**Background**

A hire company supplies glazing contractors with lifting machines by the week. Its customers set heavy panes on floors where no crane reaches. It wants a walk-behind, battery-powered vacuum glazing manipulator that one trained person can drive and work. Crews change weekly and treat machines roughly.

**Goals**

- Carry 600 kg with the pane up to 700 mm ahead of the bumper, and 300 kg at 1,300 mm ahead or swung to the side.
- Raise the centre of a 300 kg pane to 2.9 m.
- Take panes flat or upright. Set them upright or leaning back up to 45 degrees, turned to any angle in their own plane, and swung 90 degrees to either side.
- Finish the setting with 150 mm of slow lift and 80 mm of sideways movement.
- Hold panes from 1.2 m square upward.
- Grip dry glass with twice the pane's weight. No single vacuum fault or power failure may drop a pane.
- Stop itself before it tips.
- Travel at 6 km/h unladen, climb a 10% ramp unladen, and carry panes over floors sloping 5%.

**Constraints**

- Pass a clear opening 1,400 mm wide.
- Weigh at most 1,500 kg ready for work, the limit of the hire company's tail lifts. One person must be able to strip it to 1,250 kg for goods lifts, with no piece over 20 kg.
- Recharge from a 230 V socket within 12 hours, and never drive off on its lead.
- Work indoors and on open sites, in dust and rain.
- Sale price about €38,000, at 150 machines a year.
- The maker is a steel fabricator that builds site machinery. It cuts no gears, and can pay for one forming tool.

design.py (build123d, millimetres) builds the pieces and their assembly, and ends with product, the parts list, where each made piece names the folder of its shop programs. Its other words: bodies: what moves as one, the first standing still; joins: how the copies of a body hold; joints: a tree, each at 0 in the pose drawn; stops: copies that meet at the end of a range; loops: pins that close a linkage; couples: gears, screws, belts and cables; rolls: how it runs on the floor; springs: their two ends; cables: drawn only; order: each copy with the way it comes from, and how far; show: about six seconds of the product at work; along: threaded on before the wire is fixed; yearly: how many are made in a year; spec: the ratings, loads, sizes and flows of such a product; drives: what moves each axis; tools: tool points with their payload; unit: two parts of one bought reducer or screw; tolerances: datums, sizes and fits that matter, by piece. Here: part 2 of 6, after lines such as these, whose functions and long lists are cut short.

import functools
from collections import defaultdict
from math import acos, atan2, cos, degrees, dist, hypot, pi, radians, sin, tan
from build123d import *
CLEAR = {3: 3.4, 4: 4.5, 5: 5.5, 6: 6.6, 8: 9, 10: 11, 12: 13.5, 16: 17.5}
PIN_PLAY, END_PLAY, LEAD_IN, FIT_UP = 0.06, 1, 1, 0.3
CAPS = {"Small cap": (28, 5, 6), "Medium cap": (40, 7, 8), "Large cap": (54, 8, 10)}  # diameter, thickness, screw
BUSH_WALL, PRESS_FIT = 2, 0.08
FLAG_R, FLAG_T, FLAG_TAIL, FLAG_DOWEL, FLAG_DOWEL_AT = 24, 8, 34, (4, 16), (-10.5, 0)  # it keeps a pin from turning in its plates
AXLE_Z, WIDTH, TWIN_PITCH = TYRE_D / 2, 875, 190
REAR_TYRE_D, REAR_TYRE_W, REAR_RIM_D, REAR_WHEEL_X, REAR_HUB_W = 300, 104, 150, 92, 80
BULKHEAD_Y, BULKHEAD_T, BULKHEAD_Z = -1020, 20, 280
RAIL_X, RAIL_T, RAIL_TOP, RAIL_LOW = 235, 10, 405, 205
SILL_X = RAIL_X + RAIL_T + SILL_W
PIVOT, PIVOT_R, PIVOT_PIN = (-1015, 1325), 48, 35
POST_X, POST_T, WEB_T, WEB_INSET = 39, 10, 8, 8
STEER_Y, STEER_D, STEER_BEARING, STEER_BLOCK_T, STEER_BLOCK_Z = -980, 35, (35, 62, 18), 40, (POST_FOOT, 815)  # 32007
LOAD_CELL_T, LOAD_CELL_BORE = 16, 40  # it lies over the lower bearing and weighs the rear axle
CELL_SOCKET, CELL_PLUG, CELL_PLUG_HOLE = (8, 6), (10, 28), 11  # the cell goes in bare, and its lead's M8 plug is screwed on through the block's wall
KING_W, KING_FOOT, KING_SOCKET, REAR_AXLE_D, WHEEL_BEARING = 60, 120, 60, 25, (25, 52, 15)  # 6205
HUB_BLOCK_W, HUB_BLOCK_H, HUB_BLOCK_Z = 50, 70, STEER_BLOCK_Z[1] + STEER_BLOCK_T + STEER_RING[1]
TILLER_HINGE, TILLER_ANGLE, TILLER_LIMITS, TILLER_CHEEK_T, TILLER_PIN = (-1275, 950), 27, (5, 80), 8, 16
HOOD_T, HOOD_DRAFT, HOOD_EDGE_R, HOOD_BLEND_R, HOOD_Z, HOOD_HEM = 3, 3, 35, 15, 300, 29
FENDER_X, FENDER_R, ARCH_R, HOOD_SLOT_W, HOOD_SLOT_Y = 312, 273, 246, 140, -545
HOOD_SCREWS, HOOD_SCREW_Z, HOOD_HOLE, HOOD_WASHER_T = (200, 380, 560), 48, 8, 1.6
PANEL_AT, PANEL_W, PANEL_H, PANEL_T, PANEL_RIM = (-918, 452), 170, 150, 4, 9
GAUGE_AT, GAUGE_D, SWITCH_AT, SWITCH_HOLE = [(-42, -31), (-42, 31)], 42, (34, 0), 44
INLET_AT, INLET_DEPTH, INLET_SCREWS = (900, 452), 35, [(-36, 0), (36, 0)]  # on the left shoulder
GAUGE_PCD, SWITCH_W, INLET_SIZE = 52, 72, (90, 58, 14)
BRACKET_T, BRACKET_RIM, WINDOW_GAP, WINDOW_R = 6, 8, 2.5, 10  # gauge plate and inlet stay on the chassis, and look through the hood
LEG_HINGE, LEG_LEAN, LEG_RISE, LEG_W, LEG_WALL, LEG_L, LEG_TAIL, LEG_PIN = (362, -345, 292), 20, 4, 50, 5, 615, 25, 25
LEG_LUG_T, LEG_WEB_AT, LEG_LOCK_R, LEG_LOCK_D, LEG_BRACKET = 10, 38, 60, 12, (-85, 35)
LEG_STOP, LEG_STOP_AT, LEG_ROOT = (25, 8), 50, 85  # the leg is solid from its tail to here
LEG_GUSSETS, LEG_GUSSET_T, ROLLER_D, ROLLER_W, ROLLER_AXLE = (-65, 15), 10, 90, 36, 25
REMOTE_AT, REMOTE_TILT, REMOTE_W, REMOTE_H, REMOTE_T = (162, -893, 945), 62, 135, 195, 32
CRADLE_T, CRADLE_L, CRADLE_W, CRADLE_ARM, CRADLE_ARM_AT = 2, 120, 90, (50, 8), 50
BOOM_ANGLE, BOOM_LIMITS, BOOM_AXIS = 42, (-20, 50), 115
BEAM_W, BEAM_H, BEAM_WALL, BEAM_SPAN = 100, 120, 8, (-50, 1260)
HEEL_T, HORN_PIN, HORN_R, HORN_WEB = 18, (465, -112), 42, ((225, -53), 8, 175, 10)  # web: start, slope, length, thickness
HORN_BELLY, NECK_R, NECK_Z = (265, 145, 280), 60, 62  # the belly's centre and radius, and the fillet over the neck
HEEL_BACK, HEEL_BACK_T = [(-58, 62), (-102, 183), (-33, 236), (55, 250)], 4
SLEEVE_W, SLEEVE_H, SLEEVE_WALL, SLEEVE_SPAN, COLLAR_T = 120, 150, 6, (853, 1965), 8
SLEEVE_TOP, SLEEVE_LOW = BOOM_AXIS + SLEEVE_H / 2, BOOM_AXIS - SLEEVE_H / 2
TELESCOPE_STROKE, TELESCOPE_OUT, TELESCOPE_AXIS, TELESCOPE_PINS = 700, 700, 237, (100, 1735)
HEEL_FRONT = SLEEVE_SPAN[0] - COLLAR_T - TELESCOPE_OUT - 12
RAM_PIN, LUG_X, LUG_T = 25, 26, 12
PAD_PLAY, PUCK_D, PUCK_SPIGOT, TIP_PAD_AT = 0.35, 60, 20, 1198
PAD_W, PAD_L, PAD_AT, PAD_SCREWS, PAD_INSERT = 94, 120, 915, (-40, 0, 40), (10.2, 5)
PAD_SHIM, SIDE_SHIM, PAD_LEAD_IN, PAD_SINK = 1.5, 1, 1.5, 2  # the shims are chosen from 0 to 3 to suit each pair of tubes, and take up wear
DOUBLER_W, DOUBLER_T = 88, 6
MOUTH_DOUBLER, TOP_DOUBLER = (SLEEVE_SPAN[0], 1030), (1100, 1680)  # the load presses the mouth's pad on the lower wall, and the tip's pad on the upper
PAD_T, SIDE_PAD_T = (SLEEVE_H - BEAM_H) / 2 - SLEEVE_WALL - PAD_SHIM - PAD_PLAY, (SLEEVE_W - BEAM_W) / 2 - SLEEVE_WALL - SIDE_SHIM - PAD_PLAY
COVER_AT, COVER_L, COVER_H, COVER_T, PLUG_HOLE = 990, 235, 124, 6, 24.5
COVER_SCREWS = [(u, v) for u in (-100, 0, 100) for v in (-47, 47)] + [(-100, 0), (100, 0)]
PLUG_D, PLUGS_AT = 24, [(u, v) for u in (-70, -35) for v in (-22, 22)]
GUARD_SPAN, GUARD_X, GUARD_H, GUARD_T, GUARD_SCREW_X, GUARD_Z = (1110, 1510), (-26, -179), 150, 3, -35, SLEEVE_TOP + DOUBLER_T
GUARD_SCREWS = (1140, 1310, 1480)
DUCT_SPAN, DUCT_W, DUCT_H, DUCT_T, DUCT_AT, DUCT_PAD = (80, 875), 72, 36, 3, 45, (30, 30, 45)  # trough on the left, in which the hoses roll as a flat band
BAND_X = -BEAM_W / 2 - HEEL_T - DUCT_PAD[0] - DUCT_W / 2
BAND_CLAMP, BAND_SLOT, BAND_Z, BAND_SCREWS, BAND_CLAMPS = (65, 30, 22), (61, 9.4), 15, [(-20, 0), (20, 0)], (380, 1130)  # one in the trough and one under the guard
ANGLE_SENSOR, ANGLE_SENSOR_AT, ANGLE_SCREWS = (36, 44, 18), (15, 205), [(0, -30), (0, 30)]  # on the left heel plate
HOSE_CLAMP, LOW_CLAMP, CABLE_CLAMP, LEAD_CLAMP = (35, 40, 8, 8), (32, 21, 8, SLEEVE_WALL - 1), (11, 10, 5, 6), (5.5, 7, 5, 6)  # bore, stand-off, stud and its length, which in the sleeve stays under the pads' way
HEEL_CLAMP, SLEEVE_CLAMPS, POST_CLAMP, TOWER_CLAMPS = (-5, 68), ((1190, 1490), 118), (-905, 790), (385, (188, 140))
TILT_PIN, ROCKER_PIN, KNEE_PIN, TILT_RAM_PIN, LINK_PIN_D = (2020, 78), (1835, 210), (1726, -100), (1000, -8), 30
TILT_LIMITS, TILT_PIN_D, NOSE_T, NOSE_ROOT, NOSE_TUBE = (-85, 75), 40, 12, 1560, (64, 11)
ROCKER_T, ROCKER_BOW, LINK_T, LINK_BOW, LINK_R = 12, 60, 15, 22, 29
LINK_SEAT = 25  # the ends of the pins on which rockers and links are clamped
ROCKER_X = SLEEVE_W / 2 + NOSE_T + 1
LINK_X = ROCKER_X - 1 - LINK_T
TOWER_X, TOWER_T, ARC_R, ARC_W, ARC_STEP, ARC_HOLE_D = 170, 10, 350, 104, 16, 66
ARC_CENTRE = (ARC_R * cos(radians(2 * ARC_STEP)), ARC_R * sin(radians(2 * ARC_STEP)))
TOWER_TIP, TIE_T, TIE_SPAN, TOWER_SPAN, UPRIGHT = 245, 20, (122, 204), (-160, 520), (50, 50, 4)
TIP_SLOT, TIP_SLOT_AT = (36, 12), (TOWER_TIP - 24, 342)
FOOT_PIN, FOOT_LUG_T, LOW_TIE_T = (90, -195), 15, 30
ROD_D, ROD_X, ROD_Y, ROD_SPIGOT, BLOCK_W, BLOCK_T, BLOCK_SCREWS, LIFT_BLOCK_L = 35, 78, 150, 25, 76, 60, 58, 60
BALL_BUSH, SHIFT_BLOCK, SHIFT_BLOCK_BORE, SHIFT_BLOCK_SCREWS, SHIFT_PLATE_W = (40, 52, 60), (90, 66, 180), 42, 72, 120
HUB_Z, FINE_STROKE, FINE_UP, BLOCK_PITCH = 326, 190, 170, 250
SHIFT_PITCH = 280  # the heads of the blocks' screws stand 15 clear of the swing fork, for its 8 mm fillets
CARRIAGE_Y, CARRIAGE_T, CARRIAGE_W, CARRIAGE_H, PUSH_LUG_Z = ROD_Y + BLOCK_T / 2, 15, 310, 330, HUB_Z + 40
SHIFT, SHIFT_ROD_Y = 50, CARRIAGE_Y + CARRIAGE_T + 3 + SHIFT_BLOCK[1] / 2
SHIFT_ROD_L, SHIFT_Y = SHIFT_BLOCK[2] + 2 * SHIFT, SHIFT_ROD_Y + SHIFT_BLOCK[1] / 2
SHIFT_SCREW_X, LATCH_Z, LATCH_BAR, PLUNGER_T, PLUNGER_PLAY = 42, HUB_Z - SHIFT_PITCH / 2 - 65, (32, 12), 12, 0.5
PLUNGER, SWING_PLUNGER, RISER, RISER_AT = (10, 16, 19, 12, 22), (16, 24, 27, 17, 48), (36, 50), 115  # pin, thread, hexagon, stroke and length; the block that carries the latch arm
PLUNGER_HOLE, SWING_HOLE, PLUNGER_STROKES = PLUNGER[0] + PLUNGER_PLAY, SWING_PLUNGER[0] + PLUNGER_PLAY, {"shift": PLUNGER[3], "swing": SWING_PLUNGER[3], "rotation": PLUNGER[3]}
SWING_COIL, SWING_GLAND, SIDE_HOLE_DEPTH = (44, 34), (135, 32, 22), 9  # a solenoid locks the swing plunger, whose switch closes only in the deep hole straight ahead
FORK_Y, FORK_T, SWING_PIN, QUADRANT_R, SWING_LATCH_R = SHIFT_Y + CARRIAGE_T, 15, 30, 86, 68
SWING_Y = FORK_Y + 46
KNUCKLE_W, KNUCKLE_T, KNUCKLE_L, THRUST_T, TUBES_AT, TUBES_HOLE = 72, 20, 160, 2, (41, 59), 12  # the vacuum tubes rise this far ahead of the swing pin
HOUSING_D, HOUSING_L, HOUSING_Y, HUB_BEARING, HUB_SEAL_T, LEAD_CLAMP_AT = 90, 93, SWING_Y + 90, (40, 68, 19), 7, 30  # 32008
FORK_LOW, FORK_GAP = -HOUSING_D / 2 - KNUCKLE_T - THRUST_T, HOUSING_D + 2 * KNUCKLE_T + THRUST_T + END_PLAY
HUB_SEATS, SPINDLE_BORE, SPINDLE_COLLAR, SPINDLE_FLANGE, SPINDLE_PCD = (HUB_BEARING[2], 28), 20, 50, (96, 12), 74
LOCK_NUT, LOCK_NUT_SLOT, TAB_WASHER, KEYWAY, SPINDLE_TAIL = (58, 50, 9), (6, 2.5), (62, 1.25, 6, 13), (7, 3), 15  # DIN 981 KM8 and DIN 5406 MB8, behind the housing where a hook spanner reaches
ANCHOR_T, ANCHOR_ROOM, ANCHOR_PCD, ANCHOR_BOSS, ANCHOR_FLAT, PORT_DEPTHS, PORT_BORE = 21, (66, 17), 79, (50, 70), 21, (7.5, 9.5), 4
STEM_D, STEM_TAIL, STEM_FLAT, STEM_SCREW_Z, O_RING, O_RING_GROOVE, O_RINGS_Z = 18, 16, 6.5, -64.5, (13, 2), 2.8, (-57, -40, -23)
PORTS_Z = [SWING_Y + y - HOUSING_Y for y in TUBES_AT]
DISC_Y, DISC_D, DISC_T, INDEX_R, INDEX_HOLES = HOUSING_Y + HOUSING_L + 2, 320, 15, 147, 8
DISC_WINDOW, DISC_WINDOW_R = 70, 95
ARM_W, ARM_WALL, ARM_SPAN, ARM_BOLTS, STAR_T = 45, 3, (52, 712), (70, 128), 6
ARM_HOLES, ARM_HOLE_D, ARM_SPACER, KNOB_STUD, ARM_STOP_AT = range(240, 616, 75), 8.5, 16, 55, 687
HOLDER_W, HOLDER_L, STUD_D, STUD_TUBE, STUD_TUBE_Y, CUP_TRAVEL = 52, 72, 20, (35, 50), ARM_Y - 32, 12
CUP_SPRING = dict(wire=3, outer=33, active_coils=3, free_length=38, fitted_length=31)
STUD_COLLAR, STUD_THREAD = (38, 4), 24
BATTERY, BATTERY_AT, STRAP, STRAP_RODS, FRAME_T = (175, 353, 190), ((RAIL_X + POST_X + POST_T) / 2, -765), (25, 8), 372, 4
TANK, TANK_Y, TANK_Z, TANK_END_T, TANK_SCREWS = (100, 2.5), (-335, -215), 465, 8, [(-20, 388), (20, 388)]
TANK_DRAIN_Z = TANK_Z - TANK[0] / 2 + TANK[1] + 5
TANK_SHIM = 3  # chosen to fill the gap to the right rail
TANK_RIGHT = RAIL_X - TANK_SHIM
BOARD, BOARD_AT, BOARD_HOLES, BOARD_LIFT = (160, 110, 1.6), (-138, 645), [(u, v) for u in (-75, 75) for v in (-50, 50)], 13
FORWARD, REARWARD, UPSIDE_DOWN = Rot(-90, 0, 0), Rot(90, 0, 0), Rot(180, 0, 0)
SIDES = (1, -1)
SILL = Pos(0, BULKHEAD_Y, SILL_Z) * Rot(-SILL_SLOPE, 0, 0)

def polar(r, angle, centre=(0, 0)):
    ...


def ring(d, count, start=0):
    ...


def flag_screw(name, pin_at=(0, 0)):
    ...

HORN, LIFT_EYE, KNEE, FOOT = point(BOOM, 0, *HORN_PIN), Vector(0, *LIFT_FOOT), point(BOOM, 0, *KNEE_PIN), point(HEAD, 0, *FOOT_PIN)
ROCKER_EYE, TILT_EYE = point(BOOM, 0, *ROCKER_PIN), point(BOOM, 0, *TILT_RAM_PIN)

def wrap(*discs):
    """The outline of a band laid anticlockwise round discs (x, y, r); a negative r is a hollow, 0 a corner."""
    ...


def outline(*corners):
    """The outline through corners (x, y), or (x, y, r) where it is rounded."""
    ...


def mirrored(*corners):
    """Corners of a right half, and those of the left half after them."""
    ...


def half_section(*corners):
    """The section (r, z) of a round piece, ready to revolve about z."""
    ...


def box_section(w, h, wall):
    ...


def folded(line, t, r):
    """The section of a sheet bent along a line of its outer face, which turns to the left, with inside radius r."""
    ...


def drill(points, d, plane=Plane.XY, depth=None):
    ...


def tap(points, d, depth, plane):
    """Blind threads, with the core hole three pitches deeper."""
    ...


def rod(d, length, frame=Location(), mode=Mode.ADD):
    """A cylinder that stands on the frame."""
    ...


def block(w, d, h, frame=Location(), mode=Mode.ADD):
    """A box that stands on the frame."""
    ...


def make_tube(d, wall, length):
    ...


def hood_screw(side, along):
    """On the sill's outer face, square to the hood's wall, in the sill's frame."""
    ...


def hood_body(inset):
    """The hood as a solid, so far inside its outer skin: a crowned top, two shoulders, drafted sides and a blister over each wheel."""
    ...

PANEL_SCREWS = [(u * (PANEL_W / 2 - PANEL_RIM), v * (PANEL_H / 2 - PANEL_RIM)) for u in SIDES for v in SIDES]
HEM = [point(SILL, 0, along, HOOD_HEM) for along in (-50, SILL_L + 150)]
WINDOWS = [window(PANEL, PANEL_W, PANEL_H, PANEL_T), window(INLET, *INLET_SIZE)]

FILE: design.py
def make_hood():
    with BuildPart() as part:
        add(hood_body(0))
        add(hood_body(HOOD_T), mode=Mode.SUBTRACT)
        split(bisect_by=Plane.XY.offset(HOOD_Z))
        split(bisect_by=Plane.XZ.offset(-BULKHEAD_Y - 1), keep=Keep.BOTTOM)
        with BuildSketch(Plane.YZ.offset(SILL_X - 20), mode=Mode.PRIVATE) as trim:
            add(outline(*((p.Y, p.Z) for p in HEM), (HEM[1].Y, 0), (HEM[0].Y, 0)))
            with Locations((0, AXLE_Z)):
                Circle(ARCH_R)
        for s in SIDES:
            extrude(trim.sketch.moved(Pos((s - 1) * (SILL_X - 20), 0, 0)), 60, dir=(s, 0, 0), mode=Mode.SUBTRACT)
            for along in HOOD_SCREWS:
                drill([(0, 0)], HOOD_HOLE, Plane(SILL * hood_screw(s, along)), 2 * HOOD_T)
        with BuildSketch(Plane.XY.offset(660)):
            with Locations((0, BULKHEAD_Y)):
                SlotOverall(2 * (HOOD_SLOT_Y - BULKHEAD_Y), HOOD_SLOT_W, rotation=90)
            for middle, size in WINDOWS:
                with Locations((middle.X, middle.Y)):
                    RectangleRounded(*size, WINDOW_R)
        extrude(amount=200, mode=Mode.SUBTRACT)
    return part.part


def make_gauge_bracket():
    root, front, top = BULKHEAD_Y - PANEL_AT[0], PANEL_W / 2 + BRACKET_RIM, PANEL_H / 2 + BRACKET_RIM
    with BuildPart() as part:
        with BuildSketch():
            add(outline((root, -top), (front, -top, WINDOW_R), (front, top, WINDOW_R), (root, top)))
            RectangleRounded(PANEL_W - 4 * BRACKET_RIM, PANEL_H - 4 * BRACKET_RIM, WINDOW_R, mode=Mode.SUBTRACT)
        extrude(amount=BRACKET_T)
        drill(PANEL_SCREWS, 5)
    return part.part


def make_inlet_bracket():
    root, front, top = -BULKHEAD_Y - INLET_AT[0], -INLET_SIZE[0] / 2 - BRACKET_RIM, INLET_SIZE[1] / 2 + 3 * BRACKET_RIM
    with BuildPart() as part:
        extrude(outline((root, -top), (front, -top, WINDOW_R), (front, top, WINDOW_R), (root, top)), BRACKET_T)
        drill([(0, 0)], SWITCH_HOLE + 0.5)
        drill(INLET_SCREWS, 5)
    return part.part


GAUGE_SCREWS = [(u + a, v + b) for u, v in GAUGE_AT for a, b in ring(GAUGE_PCD, 3)]
SWITCH_SCREWS = [(SWITCH_AT[0] + a, SWITCH_AT[1] + b) for a, b in ring(SWITCH_W, 4, 45)]


def make_gauge_plate():
    with BuildPart() as part:
        with BuildSketch():
            RectangleRounded(PANEL_W, PANEL_H, PANEL_RIM)
        extrude(amount=PANEL_T)
        drill(PANEL_SCREWS, CLEAR[5])
        drill(GAUGE_AT, GAUGE_D + 0.5)
        drill([SWITCH_AT], SWITCH_HOLE + 0.5)
        drill(GAUGE_SCREWS + SWITCH_SCREWS, 3)
    return part.part


# Outriggers, in the frame of the right one

def make_leg_lug():
    with BuildPart() as part:
        extrude(outline((-LEG_WEB_AT, LEG_BRACKET[0]), (20, LEG_BRACKET[0], 20), (LEG_LOCK_R + 22, -12, 20), (LEG_LOCK_R + 22, LEG_BRACKET[1], 15), (-LEG_WEB_AT, LEG_BRACKET[1])), LEG_LUG_T)
        drill([(0, 0)], LEG_PIN)
        drill([(0, -LEG_LOCK_R), (LEG_LOCK_R, 0)], LEG_LOCK_D + 0.5)
    return part.part


LEG_GAP = LEG_W + 2 * END_PLAY
LEG_WEB = (LEG_BRACKET[1] - LEG_BRACKET[0], LEG_GAP + 2 * LEG_LUG_T + 10)


def make_leg_web():
    with BuildPart() as part:
        with BuildSketch():
            RectangleRounded(*LEG_WEB, 3)
        extrude(amount=LEG_LUG_T)
    return part.part


def make_leg_gusset():
    """A wedge between the upright sill and the leaning web, from the sill's lower corner to the hood's hem."""
    web = lambda z: (LEG_HINGE[0] - SILL_X - (LEG_WEB_AT + LEG_LUG_T) / cos(radians(LEG_LEAN)) + z * tan(radians(LEG_LEAN)), z)
    with BuildPart() as part:
        extrude(outline((0, -40), web(-18), web(50), (0, 30)), LEG_GUSSET_T)
    return part.part


def make_leg_root():
    with BuildPart() as part:
        with BuildSketch(Plane.XY.offset(-LEG_TAIL)):
            Rectangle(LEG_W, LEG_W)
        extrude(amount=LEG_TAIL + LEG_ROOT)
        drill([(0, 0)], LEG_PIN, Plane.XZ)
        drill([(0, LEG_LOCK_R)], LEG_LOCK_D + 0.5, Plane.XZ)
    return part.part


def make_leg():
    with BuildPart() as part:
        extrude(Plane.XY.offset(LEG_ROOT) * box_section(LEG_W, LEG_W, LEG_WALL), LEG_L - LEG_ROOT)
        drill([(0, LEG_ROOT + 30)], 6, Plane.XZ.offset(-LEG_W / 2), 2 * LEG_WALL)  # vent
    return part.part


def make_roller_stub():
    r, axle, end = LEG_W / 2 - LEG_WALL - 0.2, (ROLLER_AXLE - 0.3) / 2, 8 + ROLLER_W + END_PLAY
    with BuildPart() as part:
        revolve(half_section((0, -30), (r - 1, -30), (r, -29), (r, 0), (LEG_W / 2 - 2, 0), (LEG_W / 2 - 2, 8), (axle, 8), (axle, end - 1), (axle - 1, end), (0, end)), Axis.Z)
        tap([(0, 0)], 8, 16, Plane.XY.offset(end))
    return part.part


def make_roller():
    r, bore = ROLLER_D / 2, ROLLER_AXLE / 2
    with BuildPart() as part:
        revolve(half_section((bore + 1, 0), (r - 5, 0), (r, 5), (r, ROLLER_W - 5), (r - 5, ROLLER_W), (bore + 1, ROLLER_W), (bore, ROLLER_W - 1), (bore, 1)), Axis.Z)
    return part.part


# Cradle of the remote control, in the remote's frame

CRADLE_LINE = [(CRADLE_L, -CRADLE_T), (-CRADLE_T, -CRADLE_T), (-CRADLE_T, REMOTE_T - 6)]


def make_cradle():
    with BuildPart() as part:
        extrude(Plane.YZ * folded(CRADLE_LINE[::-1], CRADLE_T, CRADLE_T), CRADLE_W / 2, both=True)
    return part.part


# Boom

def make_beam():
    with BuildPart() as part:
        extrude(Plane.XY.offset(BEAM_SPAN[0]) * box_section(BEAM_W, BEAM_H, BEAM_WALL), BEAM_SPAN[1] - BEAM_SPAN[0])
        drill([(0, TIP_PAD_AT + u) for u in PAD_SCREWS], 6, Plane.XZ)
        drill([(0, TIP_PAD_AT)], PUCK_SPIGOT, Plane.YZ)
    return part.part


def make_heel_plate():
    with BuildPart() as part:
        extrude(wrap((0, 0, PIVOT_R), HORN_BELLY, (*HORN_PIN, HORN_R), (HEEL_FRONT + NECK_R, NECK_Z, -NECK_R), (TELESCOPE_PINS[0], TELESCOPE_AXIS, HEEL_FRONT - TELESCOPE_PINS[0]),
                     (-25, 226, 20), (-92, 178, 20)), HEEL_T)
        drill([(0, 0), HORN_PIN], PIVOT_PIN)
        drill([(TELESCOPE_PINS[0], TELESCOPE_AXIS)], RAM_PIN)
        drill([HEEL_CLAMP, flag_screw("pivot"), flag_screw("horn", HORN_PIN)], 8)
        drill([(ANGLE_SENSOR_AT[0] + v, ANGLE_SENSOR_AT[1]) for _, v in ANGLE_SCREWS], 5)
    return part.part


def make_heel_back():
    with BuildPart() as part:
        extrude(Plane.YZ * folded(HEEL_BACK[::-1], HEEL_BACK_T, 2 * HEEL_BACK_T), BEAM_W / 2, both=True)
    return part.part


DUCT_LINE = [(BAND_X + s * DUCT_W / 2, DUCT_AT + z) for s, z in ((-1, DUCT_H), (-1, 0), (1, 0), (1, DUCT_H))]


def make_hose_duct():
    with BuildPart() as part:
        extrude(Plane.XZ.offset(-DUCT_SPAN[0]) * folded(DUCT_LINE, DUCT_T, DUCT_T), DUCT_SPAN[0] - DUCT_SPAN[1])
        drill([(BAND_X + u, BAND_CLAMPS[0]) for u, _ in BAND_SCREWS], CLEAR[5])
    return part.part


def make_puck():
    spigot, t = (PUCK_SPIGOT + PRESS_FIT) / 2, SIDE_PAD_T
    with BuildPart() as part:
        revolve(half_section((0, -7), (spigot - 0.5, -7), (spigot, -6.5), (spigot, 0), (PUCK_D / 2, 0), (PUCK_D / 2, t - 0.5), (PUCK_D / 2 - 3, t), (0, t)), Axis.Z)
    return part.part


def make_plug_pad():
    r, length = PLUG_D / 2, SLEEVE_WALL + SIDE_PAD_T
    with BuildPart() as part:
        revolve(half_section((0, 0), (r - 1, 0), (r, 1), (r, length - 1), (r - 1, length), (0, length)), Axis.Z)
    return part.part


PAD_HOLES, PAD_SINK_D = [(0, u) for u in PAD_SCREWS], 2 * (1.12 * 6 + PAD_SINK)


def make_slide_pad():
    with BuildPart() as part:
        with BuildSketch():
            RectangleRounded(PAD_W, PAD_L, 6)
        extrude(amount=PAD_T)
        drill(PAD_HOLES, PAD_INSERT[0])
    return part.part


def make_tip_pad():
    """Its screws lie below the running face, and its bevel leads the sleeve on."""
    with BuildPart() as part:
        with BuildSketch():
            RectangleRounded(PAD_W, PAD_L, 6)
        extrude(amount=PAD_T)
        chamfer(part.edges().group_by(Axis.Z)[-1], PAD_LEAD_IN)
        with Locations(*((*p, PAD_T) for p in PAD_HOLES)):
            CounterSinkHole(CLEAR[6] / 2, PAD_SINK_D / 2, counter_sink_angle=90)
    return part.part


def make_pad_shim():
    with BuildPart() as part:
        with BuildSketch():
            RectangleRounded(PAD_W, PAD_L, 6)
        extrude(amount=PAD_SHIM)
        drill(PAD_HOLES, CLEAR[6])
    return part.part


def make_side_shim():
    return make_washer(PUCK_SPIGOT + 0.5, PUCK_D, SIDE_SHIM)


def make_sleeve():
    """Along z, its top toward -y."""
    with BuildPart() as part:
        extrude(Plane.XY.offset(SLEEVE_SPAN[0]) * box_section(SLEEVE_W, SLEEVE_H, SLEEVE_WALL), SLEEVE_SPAN[1] - SLEEVE_SPAN[0])
        drill([(0, PAD_AT + u) for u in PAD_SCREWS], CLEAR[6], Plane.XZ)
        drill([(BOOM_AXIS - SLEEVE_CLAMPS[1], z) for z in SLEEVE_CLAMPS[0]], 8, Plane.YZ.offset(-SLEEVE_W / 2), SLEEVE_WALL + 2)
        drill([(v, COVER_AT + u) for u, v in COVER_SCREWS], 6, Plane.YZ)
        drill([(v, COVER_AT + u) for u, v in PLUGS_AT], PLUG_HOLE, Plane.YZ)
    return part.part


def make_doubler(span):
    with BuildPart() as part:
        extrude(outline(*mirrored((DOUBLER_W / 2, span[0], 8), (DOUBLER_W / 2, span[1], 8))), DOUBLER_T)
        if span is MOUTH_DOUBLER:
            drill([(0, PAD_AT + u) for u in PAD_SCREWS], 13)
        else:
            drill([(GUARD_SCREW_X, s) for s in GUARD_SCREWS], 6)
    return part.part


def make_collar():
    """Its lower part goes in between the heel plates."""
    x, chin = SLEEVE_W / 2, BEAM_W / 2 - 3
    with BuildPart() as part:
        extrude(outline(*mirrored((x - SLEEVE_WALL, SLEEVE_LOW + SLEEVE_WALL, SLEEVE_WALL), (x - SLEEVE_WALL, SLEEVE_TOP - 12), (x + 8, SLEEVE_TOP - 12, 4), (x + 8, SLEEVE_LOW - 8, 12),
                                  (chin, SLEEVE_LOW - 8, 3), (chin, SLEEVE_LOW - 26, 4))), COLLAR_T)
    return part.part


def make_pad_cover():
    with BuildPart() as part:
        with BuildSketch():
            RectangleRounded(COVER_L, COVER_H, 10)
        extrude(amount=COVER_T)
        drill(COVER_SCREWS, CLEAR[6])
    return part.part


def make_tilt_lug():
    root = SLEEVE_LOW - DOUBLER_T
    with BuildPart() as part:
        extrude(wrap((SLEEVE_SPAN[0], root, 0), (SLEEVE_SPAN[0], 0, 0), (SLEEVE_SPAN[0] + 20, -10, 10), (*TILT_RAM_PIN, 28), (TILT_RAM_PIN[0] + 28, root, 0)), LUG_T)
        drill([TILT_RAM_PIN], RAM_PIN)
    return part.part


def make_telescope_lug():
    s = TELESCOPE_PINS[1]
    with BuildPart() as part:
        extrude(wrap((s - 50, SLEEVE_TOP, 0), (s + 30, SLEEVE_TOP, 0), (s, TELESCOPE_AXIS, 27), (s - 50, SLEEVE_TOP + 10, 0)), LUG_T)
        drill([(s, TELESCOPE_AXIS)], RAM_PIN)
    return part.part


def make_nose_cheek():
    with BuildPart() as part:
        extrude(wrap((NOSE_ROOT + 15, SLEEVE_LOW + 32, 15), (*TILT_PIN, 47), (*ROCKER_PIN, 33), (TELESCOPE_PINS[1], TELESCOPE_AXIS, -36), (NOSE_ROOT + 55, SLEEVE_TOP - 30, 15)), NOSE_T)
        drill([TILT_PIN], NOSE_TUBE[0] + FIT_UP)
        drill([ROCKER_PIN], LINK_PIN_D + 2 * BUSH_WALL)
    return part.part


NOSE_TUBE_L, TILT_BUSH_L = 2 * (TOWER_X - END_PLAY), 40


def make_nose_tube():
    r, bore, seat, z = NOSE_TUBE[0] / 2, NOSE_TUBE[0] / 2 - NOSE_TUBE[1], TILT_PIN_D / 2 + BUSH_WALL, NOSE_TUBE_L / 2
    end = [(bore, z - TILT_BUSH_L), (seat, z - TILT_BUSH_L), (seat, z - LEAD_IN), (seat + LEAD_IN, z), (r - LEAD_IN, z), (r, z - LEAD_IN)]
    with BuildPart() as part:
        revolve(half_section(*end, *((a, -b) for a, b in end[::-1])), Axis.Z)
    return part.part


GUARD_LINE = [(GUARD_X[0], GUARD_Z + GUARD_T), (GUARD_X[1], GUARD_Z + GUARD_T), (GUARD_X[1], SLEEVE_TOP - GUARD_H)]


def make_hose_guard():
    with BuildPart() as part:
        extrude(Plane.XZ.offset(-GUARD_SPAN[0]) * folded(GUARD_LINE, GUARD_T, GUARD_T), GUARD_SPAN[0] - GUARD_SPAN[1])
        drill([(GUARD_SCREW_X, y) for y in GUARD_SCREWS], CLEAR[6])
        drill([(BAND_X + u, BAND_CLAMPS[1]) for u, _ in BAND_SCREWS], CLEAR[5])
    return part.part


def make_bowed_link(length, bow, t, eyes):
    """Two eyes on x, and the shank bowed toward -y."""
    r = (length ** 2 / 4 + bow ** 2) / (2 * bow) * 0.9
    with BuildPart() as part:
        extrude(wrap((0, 0, LINK_R), (length / 2, r - bow, r + LINK_R), (length, 0, LINK_R), (length / 2, r - bow, LINK_R - r)), t)
        drill([(0, 0)], eyes[0])
        drill([(length, 0)], eyes[1])
    return part.part


def make_rocker():
    return make_bowed_link((KNEE - ROCKER_EYE).length, ROCKER_BOW, ROCKER_T, (LINK_SEAT, LINK_SEAT))


def make_link():
    return make_bowed_link((FOOT - KNEE).length, LINK_BOW, LINK_T, (LINK_PIN_D + 2 * BUSH_WALL, LINK_SEAT))


# Pivot pins: diameter, the width that they span, and their caps

PINS = {
    "Boom pin": (PIVOT_PIN, BEAM_W + 2 * HEEL_T, "Large cap"),
    "Lift foot pin": (PIVOT_PIN, 2 * (POST_X + POST_T), "Large cap"),
    "Telescope pin": (RAM_PIN, BEAM_W + 2 * HEEL_T, "Medium cap"),
    "Lug pin": (RAM_PIN, 2 * (LUG_X + LUG_T), "Medium cap"),
    "Rocker pin": (LINK_PIN_D, 2 * (ROCKER_X + ROCKER_T), "Medium cap"),
    "Link pin": (LINK_PIN_D, 2 * (LINK_X + LINK_T), "Medium cap"),
    "Tilt pin": (TILT_PIN_D, 2 * (TOWER_X + TOWER_T), "Large cap"),
    "Shift rod": (BALL_BUSH[0], SHIFT_ROD_L + 2 * CARRIAGE_T, "Large cap"),
    "Swing pin": (SWING_PIN, FORK_GAP + 2 * FORK_T, "Large cap"),
    "Tiller pin": (TILLER_PIN, HUB_BLOCK_W + 2 * TILLER_CHEEK_T, "Small cap"),
    "Leg pin": (LEG_PIN, LEG_GAP + 2 * LEG_LUG_T, "Medium cap"),
    "Rear axle": (REAR_AXLE_D, 2 * REAR_WHEEL_X + REAR_HUB_W, "Rear cap"),
}
CAPS["Rear cap"] = (32, 7, 8)
FLAGGED = ("Boom pin", "Lift foot pin", "Tilt pin", "Swing pin")


def pin_length(name):
    return PINS[name][1] + (-1 if name in ("Rear axle", "Rocker pin", "Link pin") else END_PLAY)


def make_pin(name):
    """Ground bar, centred on its origin and tapped at both ends."""
    d, _, cap = PINS[name]
    r, z, screw = (d - {"Rear axle": 0.02, "Shift rod": 0.04}.get(name, PIN_PLAY)) / 2, pin_length(name) / 2, CAPS[cap][2]
    with BuildPart() as part:
        revolve(half_section((0, -z), (r - LEAD_IN, -z), (r, LEAD_IN - z), (r, z - LEAD_IN), (r - LEAD_IN, z), (0, z)), Axis.Z)
        for s in SIDES:
            tap([(0, 0)], screw, 2 * screw + 2, Plane.XY.offset(s * z))
        if name in FLAGGED:
            drill([FLAG_DOWEL_AT], FLAG_DOWEL[0], Plane.XY.offset(-z), FLAG_DOWEL[1] - FLAG_T + 2)
    return part.part


def make_pin_flag():
    with BuildPart() as part:
        extrude(wrap((0, 0, FLAG_R), (FLAG_TAIL, 0, 10)), FLAG_T)
        drill([(0, 0)], CLEAR[10])
        drill([(FLAG_TAIL, 0)], CLEAR[8])
        drill([FLAG_DOWEL_AT], FLAG_DOWEL[0] + 0.2)
    return part.part


def make_shouldered_pin(name, shoulder):
    """The caps clamp both rockers, or both links, against its shoulders, so that it turns in the bushes alone."""
    r, seat, z = (LINK_PIN_D - PIN_PLAY) / 2, (LINK_SEAT - 0.04) / 2, pin_length(name) / 2
    end = [(r, shoulder - 0.5), (r - 0.5, shoulder), (seat, shoulder), (seat, z - LEAD_IN), (seat - LEAD_IN, z), (0, z)]
    with BuildPart() as part:
        revolve(half_section(*end, *((a, -b) for a, b in end[::-1])), Axis.Z)
        for s in SIDES:
            tap([(0, 0)], 8, 18, Plane.XY.offset(s * z))
    return part.part


def make_cap(name):
    d, t, screw = CAPS[name]
    sink, hole = 1.12 * screw, CLEAR[screw] / 2  # ISO 10642 countersink
    with BuildPart() as part:
        revolve(half_section((hole, 0), (d / 2, 0), (d / 2, t - 1), (d / 2 - 1, t), (sink, t), (hole, t - sink + hole)), Axis.Z)
    return part.part


# Head

def make_tower_plate():
    (y, z), outer, inner = ARC_CENTRE, ARC_R + ARC_W / 2, ARC_R - ARC_W / 2
    with BuildPart() as part:
        with BuildSketch():
            with BuildLine():
                lobe = lambda s: [polar(outer, 180 - s * 74, ARC_CENTRE), (TOWER_TIP, z + s * (outer - 12)), (TOWER_TIP, z + s * 295), polar(inner, 180 - s * 66, ARC_CENTRE)]
                ThreePointArc(lobe(1)[0], (y - outer, z), lobe(-1)[0])
                ThreePointArc(lobe(1)[3], (y - inner, z), lobe(-1)[3])
                for s in SIDES:
                    Polyline(lobe(s))
            make_face()
            with Locations(*((TIP_SLOT_AT[0], z + s * TIP_SLOT_AT[1]) for s in SIDES)):
                SlotOverall(*TIP_SLOT, rotation=90, mode=Mode.SUBTRACT)
        extrude(amount=TOWER_T)
        fillet([e for e in part.edges().filter_by(Axis.Z) if e.center().X > TOWER_TIP - 1], 28)
        drill([polar(ARC_R, 180 - k * ARC_STEP, ARC_CENTRE) for k in (-3, -1, 0, 1, 2, 3)], ARC_HOLE_D)
        drill([(0, 0)], TILT_PIN_D)
        drill([flag_screw("tilt"), *(polar(TOWER_CLAMPS[0], a, ARC_CENTRE) for a in TOWER_CLAMPS[1])], 8)
    return part.part


def make_tie():
    with BuildPart() as part:
        extrude(outline(*mirrored((TOWER_X, TIE_SPAN[0]), (TOWER_X, CARRIAGE_Y + CARRIAGE_T - 2))), TIE_T)
        drill([(s * ROD_X, ROD_Y) for s in SIDES], ROD_D)
        drill([(0, ROD_Y)], CLEAR[12])
    return part.part


def make_low_tie():
    """Flat bar along z, which takes the links' thrust."""
    with BuildPart() as part:
        with BuildSketch():
            Rectangle(TIE_SPAN[1] - TIE_SPAN[0], LOW_TIE_T)
        extrude(amount=TOWER_X, both=True)
        drill([(ROD_Y - sum(TIE_SPAN) / 2, s * ROD_X) for s in SIDES], ROD_SPIGOT, Plane.XZ)
        drill([(ROD_Y - sum(TIE_SPAN) / 2, 0)], CLEAR[12], Plane.XZ)
    return part.part


def make_upright():
    with BuildPart() as part:
        extrude(box_section(*UPRIGHT), TOWER_SPAN[1] - TOWER_SPAN[0])
        drill([(0, 60)], 8, Plane.XZ.offset(-UPRIGHT[1] / 2), 2 * UPRIGHT[2])  # vent
    return part.part


def make_foot_lug():
    low = TOWER_SPAN[0] - LOW_TIE_T
    with BuildPart() as part:
        extrude(wrap((TIE_SPAN[1] - 6, low - 15, 0), (TIE_SPAN[1] - 6, low, 0), (TIE_SPAN[0], low, 0), (TIE_SPAN[0], TOWER_SPAN[0] - 2, 0), (*FOOT_PIN, 31)), FOOT_LUG_T)
        drill([FOOT_PIN], LINK_PIN_D + 2 * BUSH_WALL)
    return part.part


LIFT_ROD_L = TOWER_SPAN[1] - TOWER_SPAN[0] + TIE_T + 2 * END_PLAY


def make_lift_rod():
    """From its shoulder: the spigot is drawn into the lower tie, and the upper end is free to slide in its bore."""
    r, spigot, low, top = (ROD_D - PIN_PLAY) / 2, (ROD_SPIGOT - 0.04) / 2, 1 - LOW_TIE_T, LIFT_ROD_L
    with BuildPart() as part:
        revolve(half_section((0, low), (spigot - LEAD_IN, low), (spigot, low + LEAD_IN), (spigot, 0), (r - LEAD_IN, 0), (r, LEAD_IN), (r, top - LEAD_IN), (r - LEAD_IN, top), (0, top)), Axis.Z)
        for z in (low, top):
            tap([(0, 0)], 8, 18, Plane.XY.offset(z))
    return part.part


def make_lift_block():
    with BuildPart() as part:
        with BuildSketch():
            Rectangle(BLOCK_W, BLOCK_T)
        extrude(amount=LIFT_BLOCK_L / 2, both=True)
        drill([(0, 0)], ROD_D + 2 * BUSH_WALL)
        drill(LIFT_BLOCK_SCREWS, CLEAR[8], Plane.XZ)
        drill([(0, 0)], 6, Plane.XZ.offset(BLOCK_T / 2), 20)
    return part.part


def make_shift_block():
    """Bored along z, with a seat for a ball bush at each end."""
    w, t, length = SHIFT_BLOCK
    with BuildPart() as part:
        with BuildSketch():
            Rectangle(w, t)
        extrude(amount=length / 2, both=True)
        drill([(0, 0)], SHIFT_BLOCK_BORE)
        for s in SIDES:
            drill([(0, 0)], BALL_BUSH[1], Plane.XY.offset(s * length / 2), BALL_BUSH[2])
        tap([(s * SHIFT_BLOCK_SCREWS / 2, v * SHIFT_SCREW_X) for s in SIDES for v in SIDES], 8, 18, Plane.XZ.offset(-t / 2))
        drill([(0, 0)], 6, Plane.YZ.offset(w / 2), w / 2)
    return part.part


LIFT_BLOCK_SCREWS = [(s * BLOCK_SCREWS / 2, v * 18) for s in SIDES for v in SIDES]
LIFT_BLOCKS = [(s * ROD_X, v * BLOCK_PITCH / 2) for s in SIDES for v in SIDES]
SHIFT_SCREWS = [(u * SHIFT_SCREW_X, v * SHIFT_PITCH / 2 + s * SHIFT_BLOCK_SCREWS / 2) for u in SIDES for v in SIDES for s in SIDES]


def make_carriage_plate():
    with BuildPart() as part:
        with BuildSketch():
            RectangleRounded(CARRIAGE_W, CARRIAGE_H, 5)
            with Locations(*((s * 84, 0) for s in SIDES)):
                RectangleRounded(88, 170, 25, mode=Mode.SUBTRACT)
        extrude(amount=CARRIAGE_T)
        drill([(x + u, z + v) for x, z in LIFT_BLOCKS for u, v in LIFT_BLOCK_SCREWS], 8)
    return part.part


def make_push_lug():
    with BuildPart() as part:
        extrude(wrap((30, CARRIAGE_Y, 0), (-30, CARRIAGE_Y, 0), (0, ROD_Y, 24)), CARRIAGE_T)
        drill([(0, ROD_Y)], CLEAR[12])
    return part.part


def make_rod_holder():
    root, front, top, low = CARRIAGE_Y + CARRIAGE_T, SHIFT_Y - 1.5 - LATCH_BAR[1], SHIFT_PITCH / 2, LATCH_Z - HUB_Z - LATCH_BAR[0] / 2
    with BuildPart() as part:
        waist = [(SHIFT_Y - 1.5, 30 - top, 20), (root + 25, 65 - top, 20), (root + 25, top - 65, 20), (SHIFT_Y - 1.5, top - 30, 20)]
        extrude(outline((root + 14, top + 35), (root, CARRIAGE_H / 2 - 5), (root, 5 - CARRIAGE_H / 2), (front - 20, low), (SHIFT_Y - 1.5, low), *waist, (SHIFT_Y - 1.5, top + 35, 20)), CARRIAGE_T)
        drill([(SHIFT_ROD_Y, s * top) for s in SIDES], BALL_BUSH[0])
    return part.part


def make_latch_bar():
    with BuildPart() as part:
        with BuildSketch():
            Rectangle(SHIFT_ROD_L, LATCH_BAR[0])
        extrude(amount=LATCH_BAR[1])
        drill([(k * SHIFT / 2, 0) for k in range(-2, 3)], PLUNGER_HOLE)
    return part.part


def make_shift_plate():
    x, top = SHIFT_PLATE_W / 2, SHIFT_PITCH / 2 + 50
    with BuildPart() as part:
        extrude(outline(*mirrored((24, LATCH_Z - HUB_Z - 26, 12), (x, -top, 12), (x, top, 12))), CARRIAGE_T)
        drill(SHIFT_SCREWS, CLEAR[8])
        drill([(0, LATCH_Z - HUB_Z)], PLUNGER[1])
    return part.part


SIDE_HOLES = [polar(SWING_LATCH_R, a) for a in (0, 45, 135, 180)]

def make_fork_lug(quadrant):
    """About the swing axis; the lower one carries the five index holes, of which the middle one alone goes through."""
    root, x = FORK_Y - SWING_Y, SHIFT_PLATE_W / 2 - 4
    with BuildPart() as part:
        with BuildSketch():
            if quadrant:
                Circle(QUADRANT_R)
                add(outline(*mirrored((x, root), (2 * QUADRANT_R, 0), (2 * QUADRANT_R, 2 * QUADRANT_R))), mode=Mode.INTERSECT)
            else:
                add(wrap((-x, root, 0), (x, root, 0), (0, 0, 31)))
        extrude(amount=FORK_T)
        drill([(0, 0)], SWING_PIN)
        if quadrant:
            drill([(0, SWING_LATCH_R)], SWING_HOLE)
            drill(SIDE_HOLES, SWING_HOLE, depth=SIDE_HOLE_DEPTH)
        else:
            drill([flag_screw("swing")], 8)
    return part.part


def make_knuckle_plate():
    """Between the two, the housing's rear end is open to the boring head and the press."""
    with BuildPart() as part:
        extrude(wrap((0, 0, KNUCKLE_W / 2), (0, HOUSING_Y - SWING_Y, KNUCKLE_W / 2), (0, KNUCKLE_L - 20, 20)), KNUCKLE_T)
        drill([(0, 0)], SWING_PIN + 2 * BUSH_WALL)
        drill([(0, y) for y in TUBES_AT], TUBES_HOLE)
    return part.part


ANCHOR_SCREWS = ring(ANCHOR_PCD, 3, 90)


def make_hub_housing():
    r, seat, bore, rear, front = HOUSING_D / 2, HUB_BEARING[1] / 2, HUB_BEARING[1] / 2 - 4, HUB_SEATS[0], HOUSING_L - HUB_SEATS[1]
    with BuildPart() as part:
        revolve(half_section((seat + 1.5, 0), (r - 1, 0), (r, 1), (r, HOUSING_L - 1), (r - 1, HOUSING_L), (seat + 1.5, HOUSING_L), (seat, HOUSING_L - 1.5),
                             (seat, front), (bore, front), (bore, rear), (seat, rear), (seat, 1.5)), Axis.Z)
        tap(ANCHOR_SCREWS, 5, 12, Plane.XY)
        drill([(0, HOUSING_L / 2)], 6, Plane.YZ.offset(r), r)
        tap([(0, LEAD_CLAMP_AT)], LEAD_CLAMP[2], LEAD_CLAMP[3] + 2, Plane.YZ.offset(-r))
    return part.part


SWING_LATCH_Z, LATCH_PLATE_Y = FORK_LOW - FORK_T - 3, DISC_Y - 4 - PLUNGER_T
RISER_H = -SWING_LATCH_Z - HOUSING_D / 2 - KNUCKLE_T


def make_latch_plate():
    with BuildPart() as part:
        extrude(wrap((0, -INDEX_R, 20), (0, 0, HOUSING_D / 2 + 13)), PLUNGER_T)
        drill([(0, 0)], HOUSING_D + FIT_UP)
        drill([(0, -INDEX_R)], PLUNGER[1])
    return part.part


def make_latch_arm():
    with BuildPart() as part:
        extrude(wrap((25, LATCH_PLATE_Y - SWING_Y, 0), (-25, LATCH_PLATE_Y - SWING_Y, 0), (0, SWING_LATCH_R, 22)), PLUNGER_T)
        drill([(0, SWING_LATCH_R)], SWING_PLUNGER[1])
    return part.part


def make_swivel_anchor():
    """From the housing's rear end: it covers the spindle's nut, takes the swivel's stem, and has an M10 x 1 port for each circuit on its flat."""
    r, (room, depth), (boss, length), bore = HOUSING_D / 2 - 0.5, ANCHOR_ROOM, ANCHOR_BOSS, STEM_TAIL / 2
    flat, ports = Plane.XZ.offset(ANCHOR_FLAT), [(0, z) for z in PORTS_Z]
    with BuildPart() as part:
        revolve(half_section((bore, -length), (boss / 2 - 1, -length), (boss / 2, 1 - length), (boss / 2, -ANCHOR_T), (r, -ANCHOR_T), (r, 0), (room / 2, 0), (room / 2, -depth),
                             (bore + LEAD_IN, -depth), (bore, -depth - 2 * LEAD_IN)), Axis.Z)
        block(boss, boss, length - ANCHOR_T, Pos(0, -ANCHOR_FLAT - boss / 2, -length), Mode.SUBTRACT)
        for d, deep in zip((10, 9, PORT_BORE), (*PORT_DEPTHS, ANCHOR_FLAT)):
            drill(ports, d, flat, deep)
        drill([(0, STEM_SCREW_Z)], 5, Plane.YZ.offset(boss / 2), boss / 2)
        drill(ANCHOR_SCREWS, CLEAR[5])
    return part.part


def make_spindle():
    """From the housing's rear end; M40 x 1.5 for the KM8 nut, with a keyway for its washer. The rear cone slides on it, the front one is tight, and the seal runs on the collar."""
    r, tight, collar, flange, bore = HUB_BEARING[0] / 2 - 0.01, HUB_BEARING[0] / 2 + 0.01, SPINDLE_COLLAR / 2 - 0.03, SPINDLE_FLANGE[0] / 2, SPINDLE_BORE / 2
    shoulder, seat = HOUSING_L - HUB_SEATS[1] + HUB_BEARING[2], DISC_Y + DISC_T - HOUSING_Y
    major, start, end = HUB_BEARING[0] / 2, -SPINDLE_TAIL, seat + SPINDLE_FLANGE[1]
    with BuildPart() as part:
        revolve(half_section((bore, start), (major - 1.5, start), (major, start + 1.5), (major, -1), (r - 1.2, -1), (r - 1.2, 2), (r, 2),
                             (r, shoulder - HUB_BEARING[2] - 2), (tight, shoulder - HUB_BEARING[2]), (tight, shoulder), (collar - 1, shoulder), (collar, shoulder + 1), (collar, seat), (flange, seat), (flange, end - 1), (flange - 1, end), (bore, end)), Axis.Z)
        drill(ring(SPINDLE_PCD, 8, 22.5), CLEAR[8])
        with BuildSketch(Plane.YZ.offset(KEYWAY[1] - HUB_BEARING[0] / 2)):
            with Locations((0, start)):
                SlotCenterToCenter(2 * SPINDLE_TAIL, KEYWAY[0], rotation=90)
        extrude(amount=-KEYWAY[1], mode=Mode.SUBTRACT)
    return part.part


ARM_BOLT_RING = [p for r in ARM_BOLTS for p in ring(2 * r, 4)]
SWIVEL_SCREWS = ring(76, 4, 45)


def make_index_disc():
    with BuildPart() as part:
        with BuildSketch():
            Circle(DISC_D / 2)
        extrude(amount=DISC_T)
        drill([(0, 0)], SPINDLE_COLLAR)
        drill(ring(SPINDLE_PCD, 8, 22.5), 8)
        drill(ARM_BOLT_RING, 10)
        drill(ring(2 * INDEX_R, INDEX_HOLES), PLUNGER_HOLE)
        drill(ring(2 * DISC_WINDOW_R, 4, 45), DISC_WINDOW)
    return part.part


def make_star_plate():
    tip, x = DISC_D / 2, ARM_W / 2
    turn = lambda k, u, v, r: (*polar(hypot(u, v), degrees(atan2(v, u)) + 90 * k), r)
    with BuildPart() as part:
        extrude(outline(*(turn(k, *c) for k in range(4) for c in ((tip, -x, 8), (tip, x, 8), (46, 46, 40)))), STAR_T)
        drill([(0, 0)], SPINDLE_BORE + 2)
        drill(ARM_BOLT_RING, CLEAR[10])
        drill(SWIVEL_SCREWS, 6)
    return part.part


def make_cup_arm():
    """The holder's knob goes through one of a row of holes, and presses on the far wall."""
    with BuildPart() as part:
        extrude(Plane.XY.offset(ARM_SPAN[0]) * box_section(ARM_W, ARM_W, ARM_WALL), ARM_SPAN[1] - ARM_SPAN[0])
        drill([(0, z) for z in ARM_BOLTS], ARM_SPACER, Plane.XZ)
        drill([(0, z) for z in ARM_HOLES], ARM_HOLE_D, Plane.YZ.offset(-ARM_W / 2), 2 * ARM_WALL)
        drill([(0, ARM_STOP_AT)], 5, Plane.YZ.offset(-ARM_W / 2), 2 * ARM_WALL)
    return part.part


def make_holder_sleeve():
    with BuildPart() as part:
        extrude(box_section(HOLDER_W, HOLDER_W, ARM_WALL), HOLDER_L / 2, both=True)
        drill([(0, 0)], CLEAR[8], Plane.YZ.offset(-HOLDER_W / 2), 2 * ARM_WALL)
    return part.part


def make_stud_tube():
    return make_tube(STUD_TUBE[0], (STUD_TUBE[0] - STUD_D) / 2, STUD_TUBE[1])


STUD_SEAT = STUD_TUBE[1] + CUP_SPRING["fitted_length"]
CUP_SEAT = STUD_SEAT + STUD_COLLAR[1]


def make_cup_stud():
    """M20 x 1.5 into the cup; the step stops it against its tube."""
    r, step, collar, stop, end = STUD_D / 2 - 0.05, STUD_D / 2 + 2.5, STUD_COLLAR[0] / 2, STUD_TUBE[1] + CUP_TRAVEL, CUP_SEAT + STUD_THREAD
    relief = STUD_D / 2 - 1.2
    with BuildPart() as part:
        revolve(half_section((0, 0), (r - 1, 0), (r, 1), (r, stop), (step, stop), (step, STUD_SEAT), (collar, STUD_SEAT), (collar, CUP_SEAT),
                             (relief, CUP_SEAT), (relief, CUP_SEAT + 4), (STUD_D / 2, CUP_SEAT + 4), (STUD_D / 2, end - 1.2), (relief, end), (0, end)), Axis.Z)
        tap([(0, 0)], 6, 14, Plane.XY)
    return part.part


def make_cup_spring():
    return make_tube(CUP_SPRING["outer"], CUP_SPRING["wire"], CUP_SPRING["fitted_length"])


# Under the hood

def make_vacuum_tank():
    return make_tube(*TANK, RAIL_X + TANK_RIGHT - 2 * TANK_END_T)


def make_tank_end():
    low = TANK_SCREWS[0][1] - 14
    with BuildPart() as part:
        extrude(wrap((-29, low + 5, 5), (29, low + 5, 5), (0, TANK_Z, TANK[0] / 2 + 6)), TANK_END_T)
        drill(TANK_SCREWS, 8)
        drill([(0, TANK_Z), (0, TANK_DRAIN_Z)], 10)
    return part.part


def make_tank_shim():
    with BuildPart() as part:
        with BuildSketch():
            with Locations((0, TANK_SCREWS[0][1] + 5)):
                RectangleRounded(58, 38, 5)
        extrude(amount=TANK_SHIM)
        drill(TANK_SCREWS, CLEAR[8])
    return part.part


def make_battery_frame():
    with BuildPart() as part:
        with BuildSketch():
            RectangleRounded(RAIL_X - POST_X - POST_T, STRAP_RODS + 30, 5)
            RectangleRounded(BATTERY[0] + 0.6, BATTERY[1] + 0.6, 8, mode=Mode.SUBTRACT)
        extrude(amount=FRAME_T)
        drill([(0, s * STRAP_RODS / 2) for s in SIDES], 10)
    return part.part


def make_battery_strap():
    with BuildPart() as part:
        with BuildSketch():
            RectangleRounded(STRAP[0], STRAP_RODS + STRAP[0], 6)
        extrude(amount=STRAP[1])
        drill([(0, s * STRAP_RODS / 2) for s in SIDES], CLEAR[8])
    return part.part


def make_main_board():
    with BuildPart() as part:
        with BuildSketch():
            RectangleRounded(*BOARD[:2], 2)
        extrude(amount=BOARD[2])
        drill(BOARD_HOLES, 3.2)
    return part.part


# Bought parts

KEYS = {3: 2.5, 4: 3, 5: 4, 6: 5, 8: 6, 10: 8, 12: 10, 16: 14}
FLATS = {3: 5.5, 5: 8, 6: 10, 8: 13, 10: 16, 12: 18, 16: 24}


def hexagon(flats, length, frame=Location(), mode=Mode.ADD):
    with BuildSketch(Plane(frame), mode=Mode.PRIVATE) as sketch:
        RegularPolygon(flats / 2, 6, major_radius=False)
    extrude(sketch.sketch, length, mode=mode)


@functools.cache
def make_screw(kind, d, length):
    """ISO 4762 cap, ISO 4017 hexagon, ISO 7380 button, ISO 7045 pan or ISO 10642 countersunk head."""
    r, tip = d / 2, [(0, -length), (d / 2 - 0.1 * d, -length), (d / 2, 0.1 * d - length)]
    cap = {3: 2.75, 5: 4.25, 6: 5, 8: 6.5, 10: 8, 12: 9, 16: 12}[d]
    heads = {"cap": [(r, 0), (cap, 0), (cap, 0.9 * d), (cap - 0.1 * d, d), (0, d)],
             "hexagon": [(r, 0), (0, 0)],
             "button": [(r, 0), (0.875 * d, 0), (0.875 * d, 0.12 * d), (0.55 * d, 0.55 * d, 0.4 * d), (0, 0.55 * d)],
             "pan": [(r, 0), (0.93 * d, 0), (0.93 * d, 0.8 * d, 0.4 * d), (0, 0.8 * d)],
             "countersunk": [(r, -0.62 * d), (1.12 * d, 0), (0, 0)]}
    with BuildPart() as part:
        revolve(half_section(*tip, *heads[kind]), Axis.Z)
        if kind == "hexagon":
            hexagon(FLATS[d], 0.63 * d)
        else:
            hexagon(KEYS[d] * (1 if kind == "cap" else 0.8), -0.4 * d, Pos(0, 0, heads[kind][-1][1]), Mode.SUBTRACT)
    return part.part


def make_nut(d, height):
    with BuildPart() as part:
        hexagon(FLATS[d], height)
        drill([(0, 0)], d)
    return part.part


def make_nylon_nut(d, height):
    with BuildPart() as part:
        hexagon(FLATS[d], height)
        rod(0.94 * FLATS[d], height + 0.3 * d)
        drill([(0, 0)], d)
    return part.part


def make_dowel(d, length):
    """A grooved pin, measured over its crests."""
    with BuildPart() as part:
        rod(d + PRESS_FIT, length)
        chamfer(part.edges().filter_by(GeomType.CIRCLE), d / 10)
    return part.part


def make_studding(d, length):
    with BuildPart() as part:
        rod(d, length, UPSIDE_DOWN)
    return part.part


def make_washer(bore, outer, t):
    return make_tube(outer, (outer - bore) / 2, t)


def make_bush(bore, length, wall=BUSH_WALL, press=PRESS_FIT):
    with BuildPart() as part:
        r = bore / 2 + wall + press / 2
        revolve(half_section((bore / 2 + 0.3, 0), (r - 0.4, 0), (r, 1), (r, length - 1), (r - 0.4, length), (bore / 2 + 0.3, length), (bore / 2, length - 0.3), (bore / 2, 0.3)), Axis.Z)
    return part.part


def make_lip_seal():
    r, lip, t = HUB_BEARING[1] / 2 + 0.1, SPINDLE_COLLAR / 2 - 0.2, HUB_SEAL_T
    with BuildPart() as part:
        revolve(half_section((r - 2, 0), (r - 0.5, 0), (r, 0.5), (r, t), (lip + 1, t), (lip + 1, 4), (lip, 2), (lip + 1, 1), (lip + 2.5, 1), (lip + 2.5, t - 2), (r - 2, t - 2)), Axis.Z)
    return part.part


def make_load_cell():
    """Its lower rim bears on the bearing's outer ring alone."""
    r, bore = STEER_BEARING[1] / 2 - 0.05, LOAD_CELL_BORE / 2
    with BuildPart() as part:
        revolve(half_section((bore, 1), (r - 5, 1), (r - 5, 0), (r, 0), (r, LOAD_CELL_T - 0.5), (r - 0.5, LOAD_CELL_T), (bore, LOAD_CELL_T)), Axis.Z)
        drill([(0, LOAD_CELL_T / 2)], CELL_SOCKET[0], Plane.YZ.offset(-STEER_BEARING[1] / 2), CELL_SOCKET[1] + 1)
    return part.part


def make_cell_plug():
    """An angled plug; its lead leaves along y."""
    d, length = CELL_PLUG
    with BuildPart() as part:
        rod(*CELL_SOCKET, UPSIDE_DOWN)
        rod(d, length)
        rod(d - 2, d, Pos(0, 0, length - d / 2) * FORWARD)
    return part.part


def make_race(size, outer, taper=2):
    """One ring of a rolling bearing; a taper bearing's cone is widest at the top."""
    bore, d, width = size
    split = (bore + (d - bore) * (0.5 if taper else 0.32)) / 2
    with BuildPart() as part:
        edge, gap = (d / 2, 0.02) if outer else (bore / 2, 0)
        revolve(half_section((edge, 0), (split - taper + gap, 0), (split + taper + gap, width), (edge, width)), Axis.Z)
    return part.part


def make_lock_nut():
    (d, face, t), (slot, depth), bore = LOCK_NUT, LOCK_NUT_SLOT, HUB_BEARING[0] / 2
    with BuildPart() as part:
        revolve(half_section((bore, 0), (face / 2, 0), (d / 2, (d - face) / 2 * tan(radians(30))), (d / 2, t), (bore, t)), Axis.Z)
        for k in range(4):
            block(2 * depth, slot, t, Rot(0, 0, 90 * k) * Pos(d / 2, 0, 0), Mode.SUBTRACT)
    return part.part


def make_tab_washer():
    """Its tongue lies in the spindle's keyway, and the tab on +x is bent into a slot of the nut."""
    (d, t, tongue, tabs), face, bore, slot_floor = TAB_WASHER, LOCK_NUT[1] / 2, HUB_BEARING[0] / 2 + 0.1, LOCK_NUT[0] / 2 - LOCK_NUT_SLOT[1] + 0.1
    dish = (d / 2 - face) * tan(radians(25))
    with BuildPart() as part:
        revolve(half_section((bore, 0), (face, 0), (d / 2, dish), (d / 2, dish + t), (face, t), (bore, t)), Axis.Z)
        for k in range(tabs):
            block(10, 7, 10, Rot(0, 0, 360 * (k + 0.5) / tabs) * Pos(face + 5.5, 0, 0), Mode.SUBTRACT)
        block(10, 10, 10, Pos(slot_floor + t + 5, 0, 0), Mode.SUBTRACT)
        block(t, LOCK_NUT_SLOT[0] - 0.4, 6, Pos(slot_floor + t / 2, 0, t + 0.5))
        block(2 * KEYWAY[1] - 1, tongue, t, Pos(-bore, 0, 0))
    return part.part


def make_set_screw(d, length):
    with BuildPart() as part:
        revolve(half_section((0, 0), (0, -length), (0.38 * d, -length), (d / 2, 0.12 * d - length), (d / 2, 0)), Axis.Z)
        hexagon(d / 2, -0.6 * d, mode=Mode.SUBTRACT)
    return part.part


def make_nipple():
    with BuildPart() as part:
        revolve(half_section((0, -5), (3, -5), (3, 3), (2, 5), (2, 6), (3.2, 7.5), (2, 10), (0, 10)), Axis.Z)
        hexagon(7, 3)
    return part.part
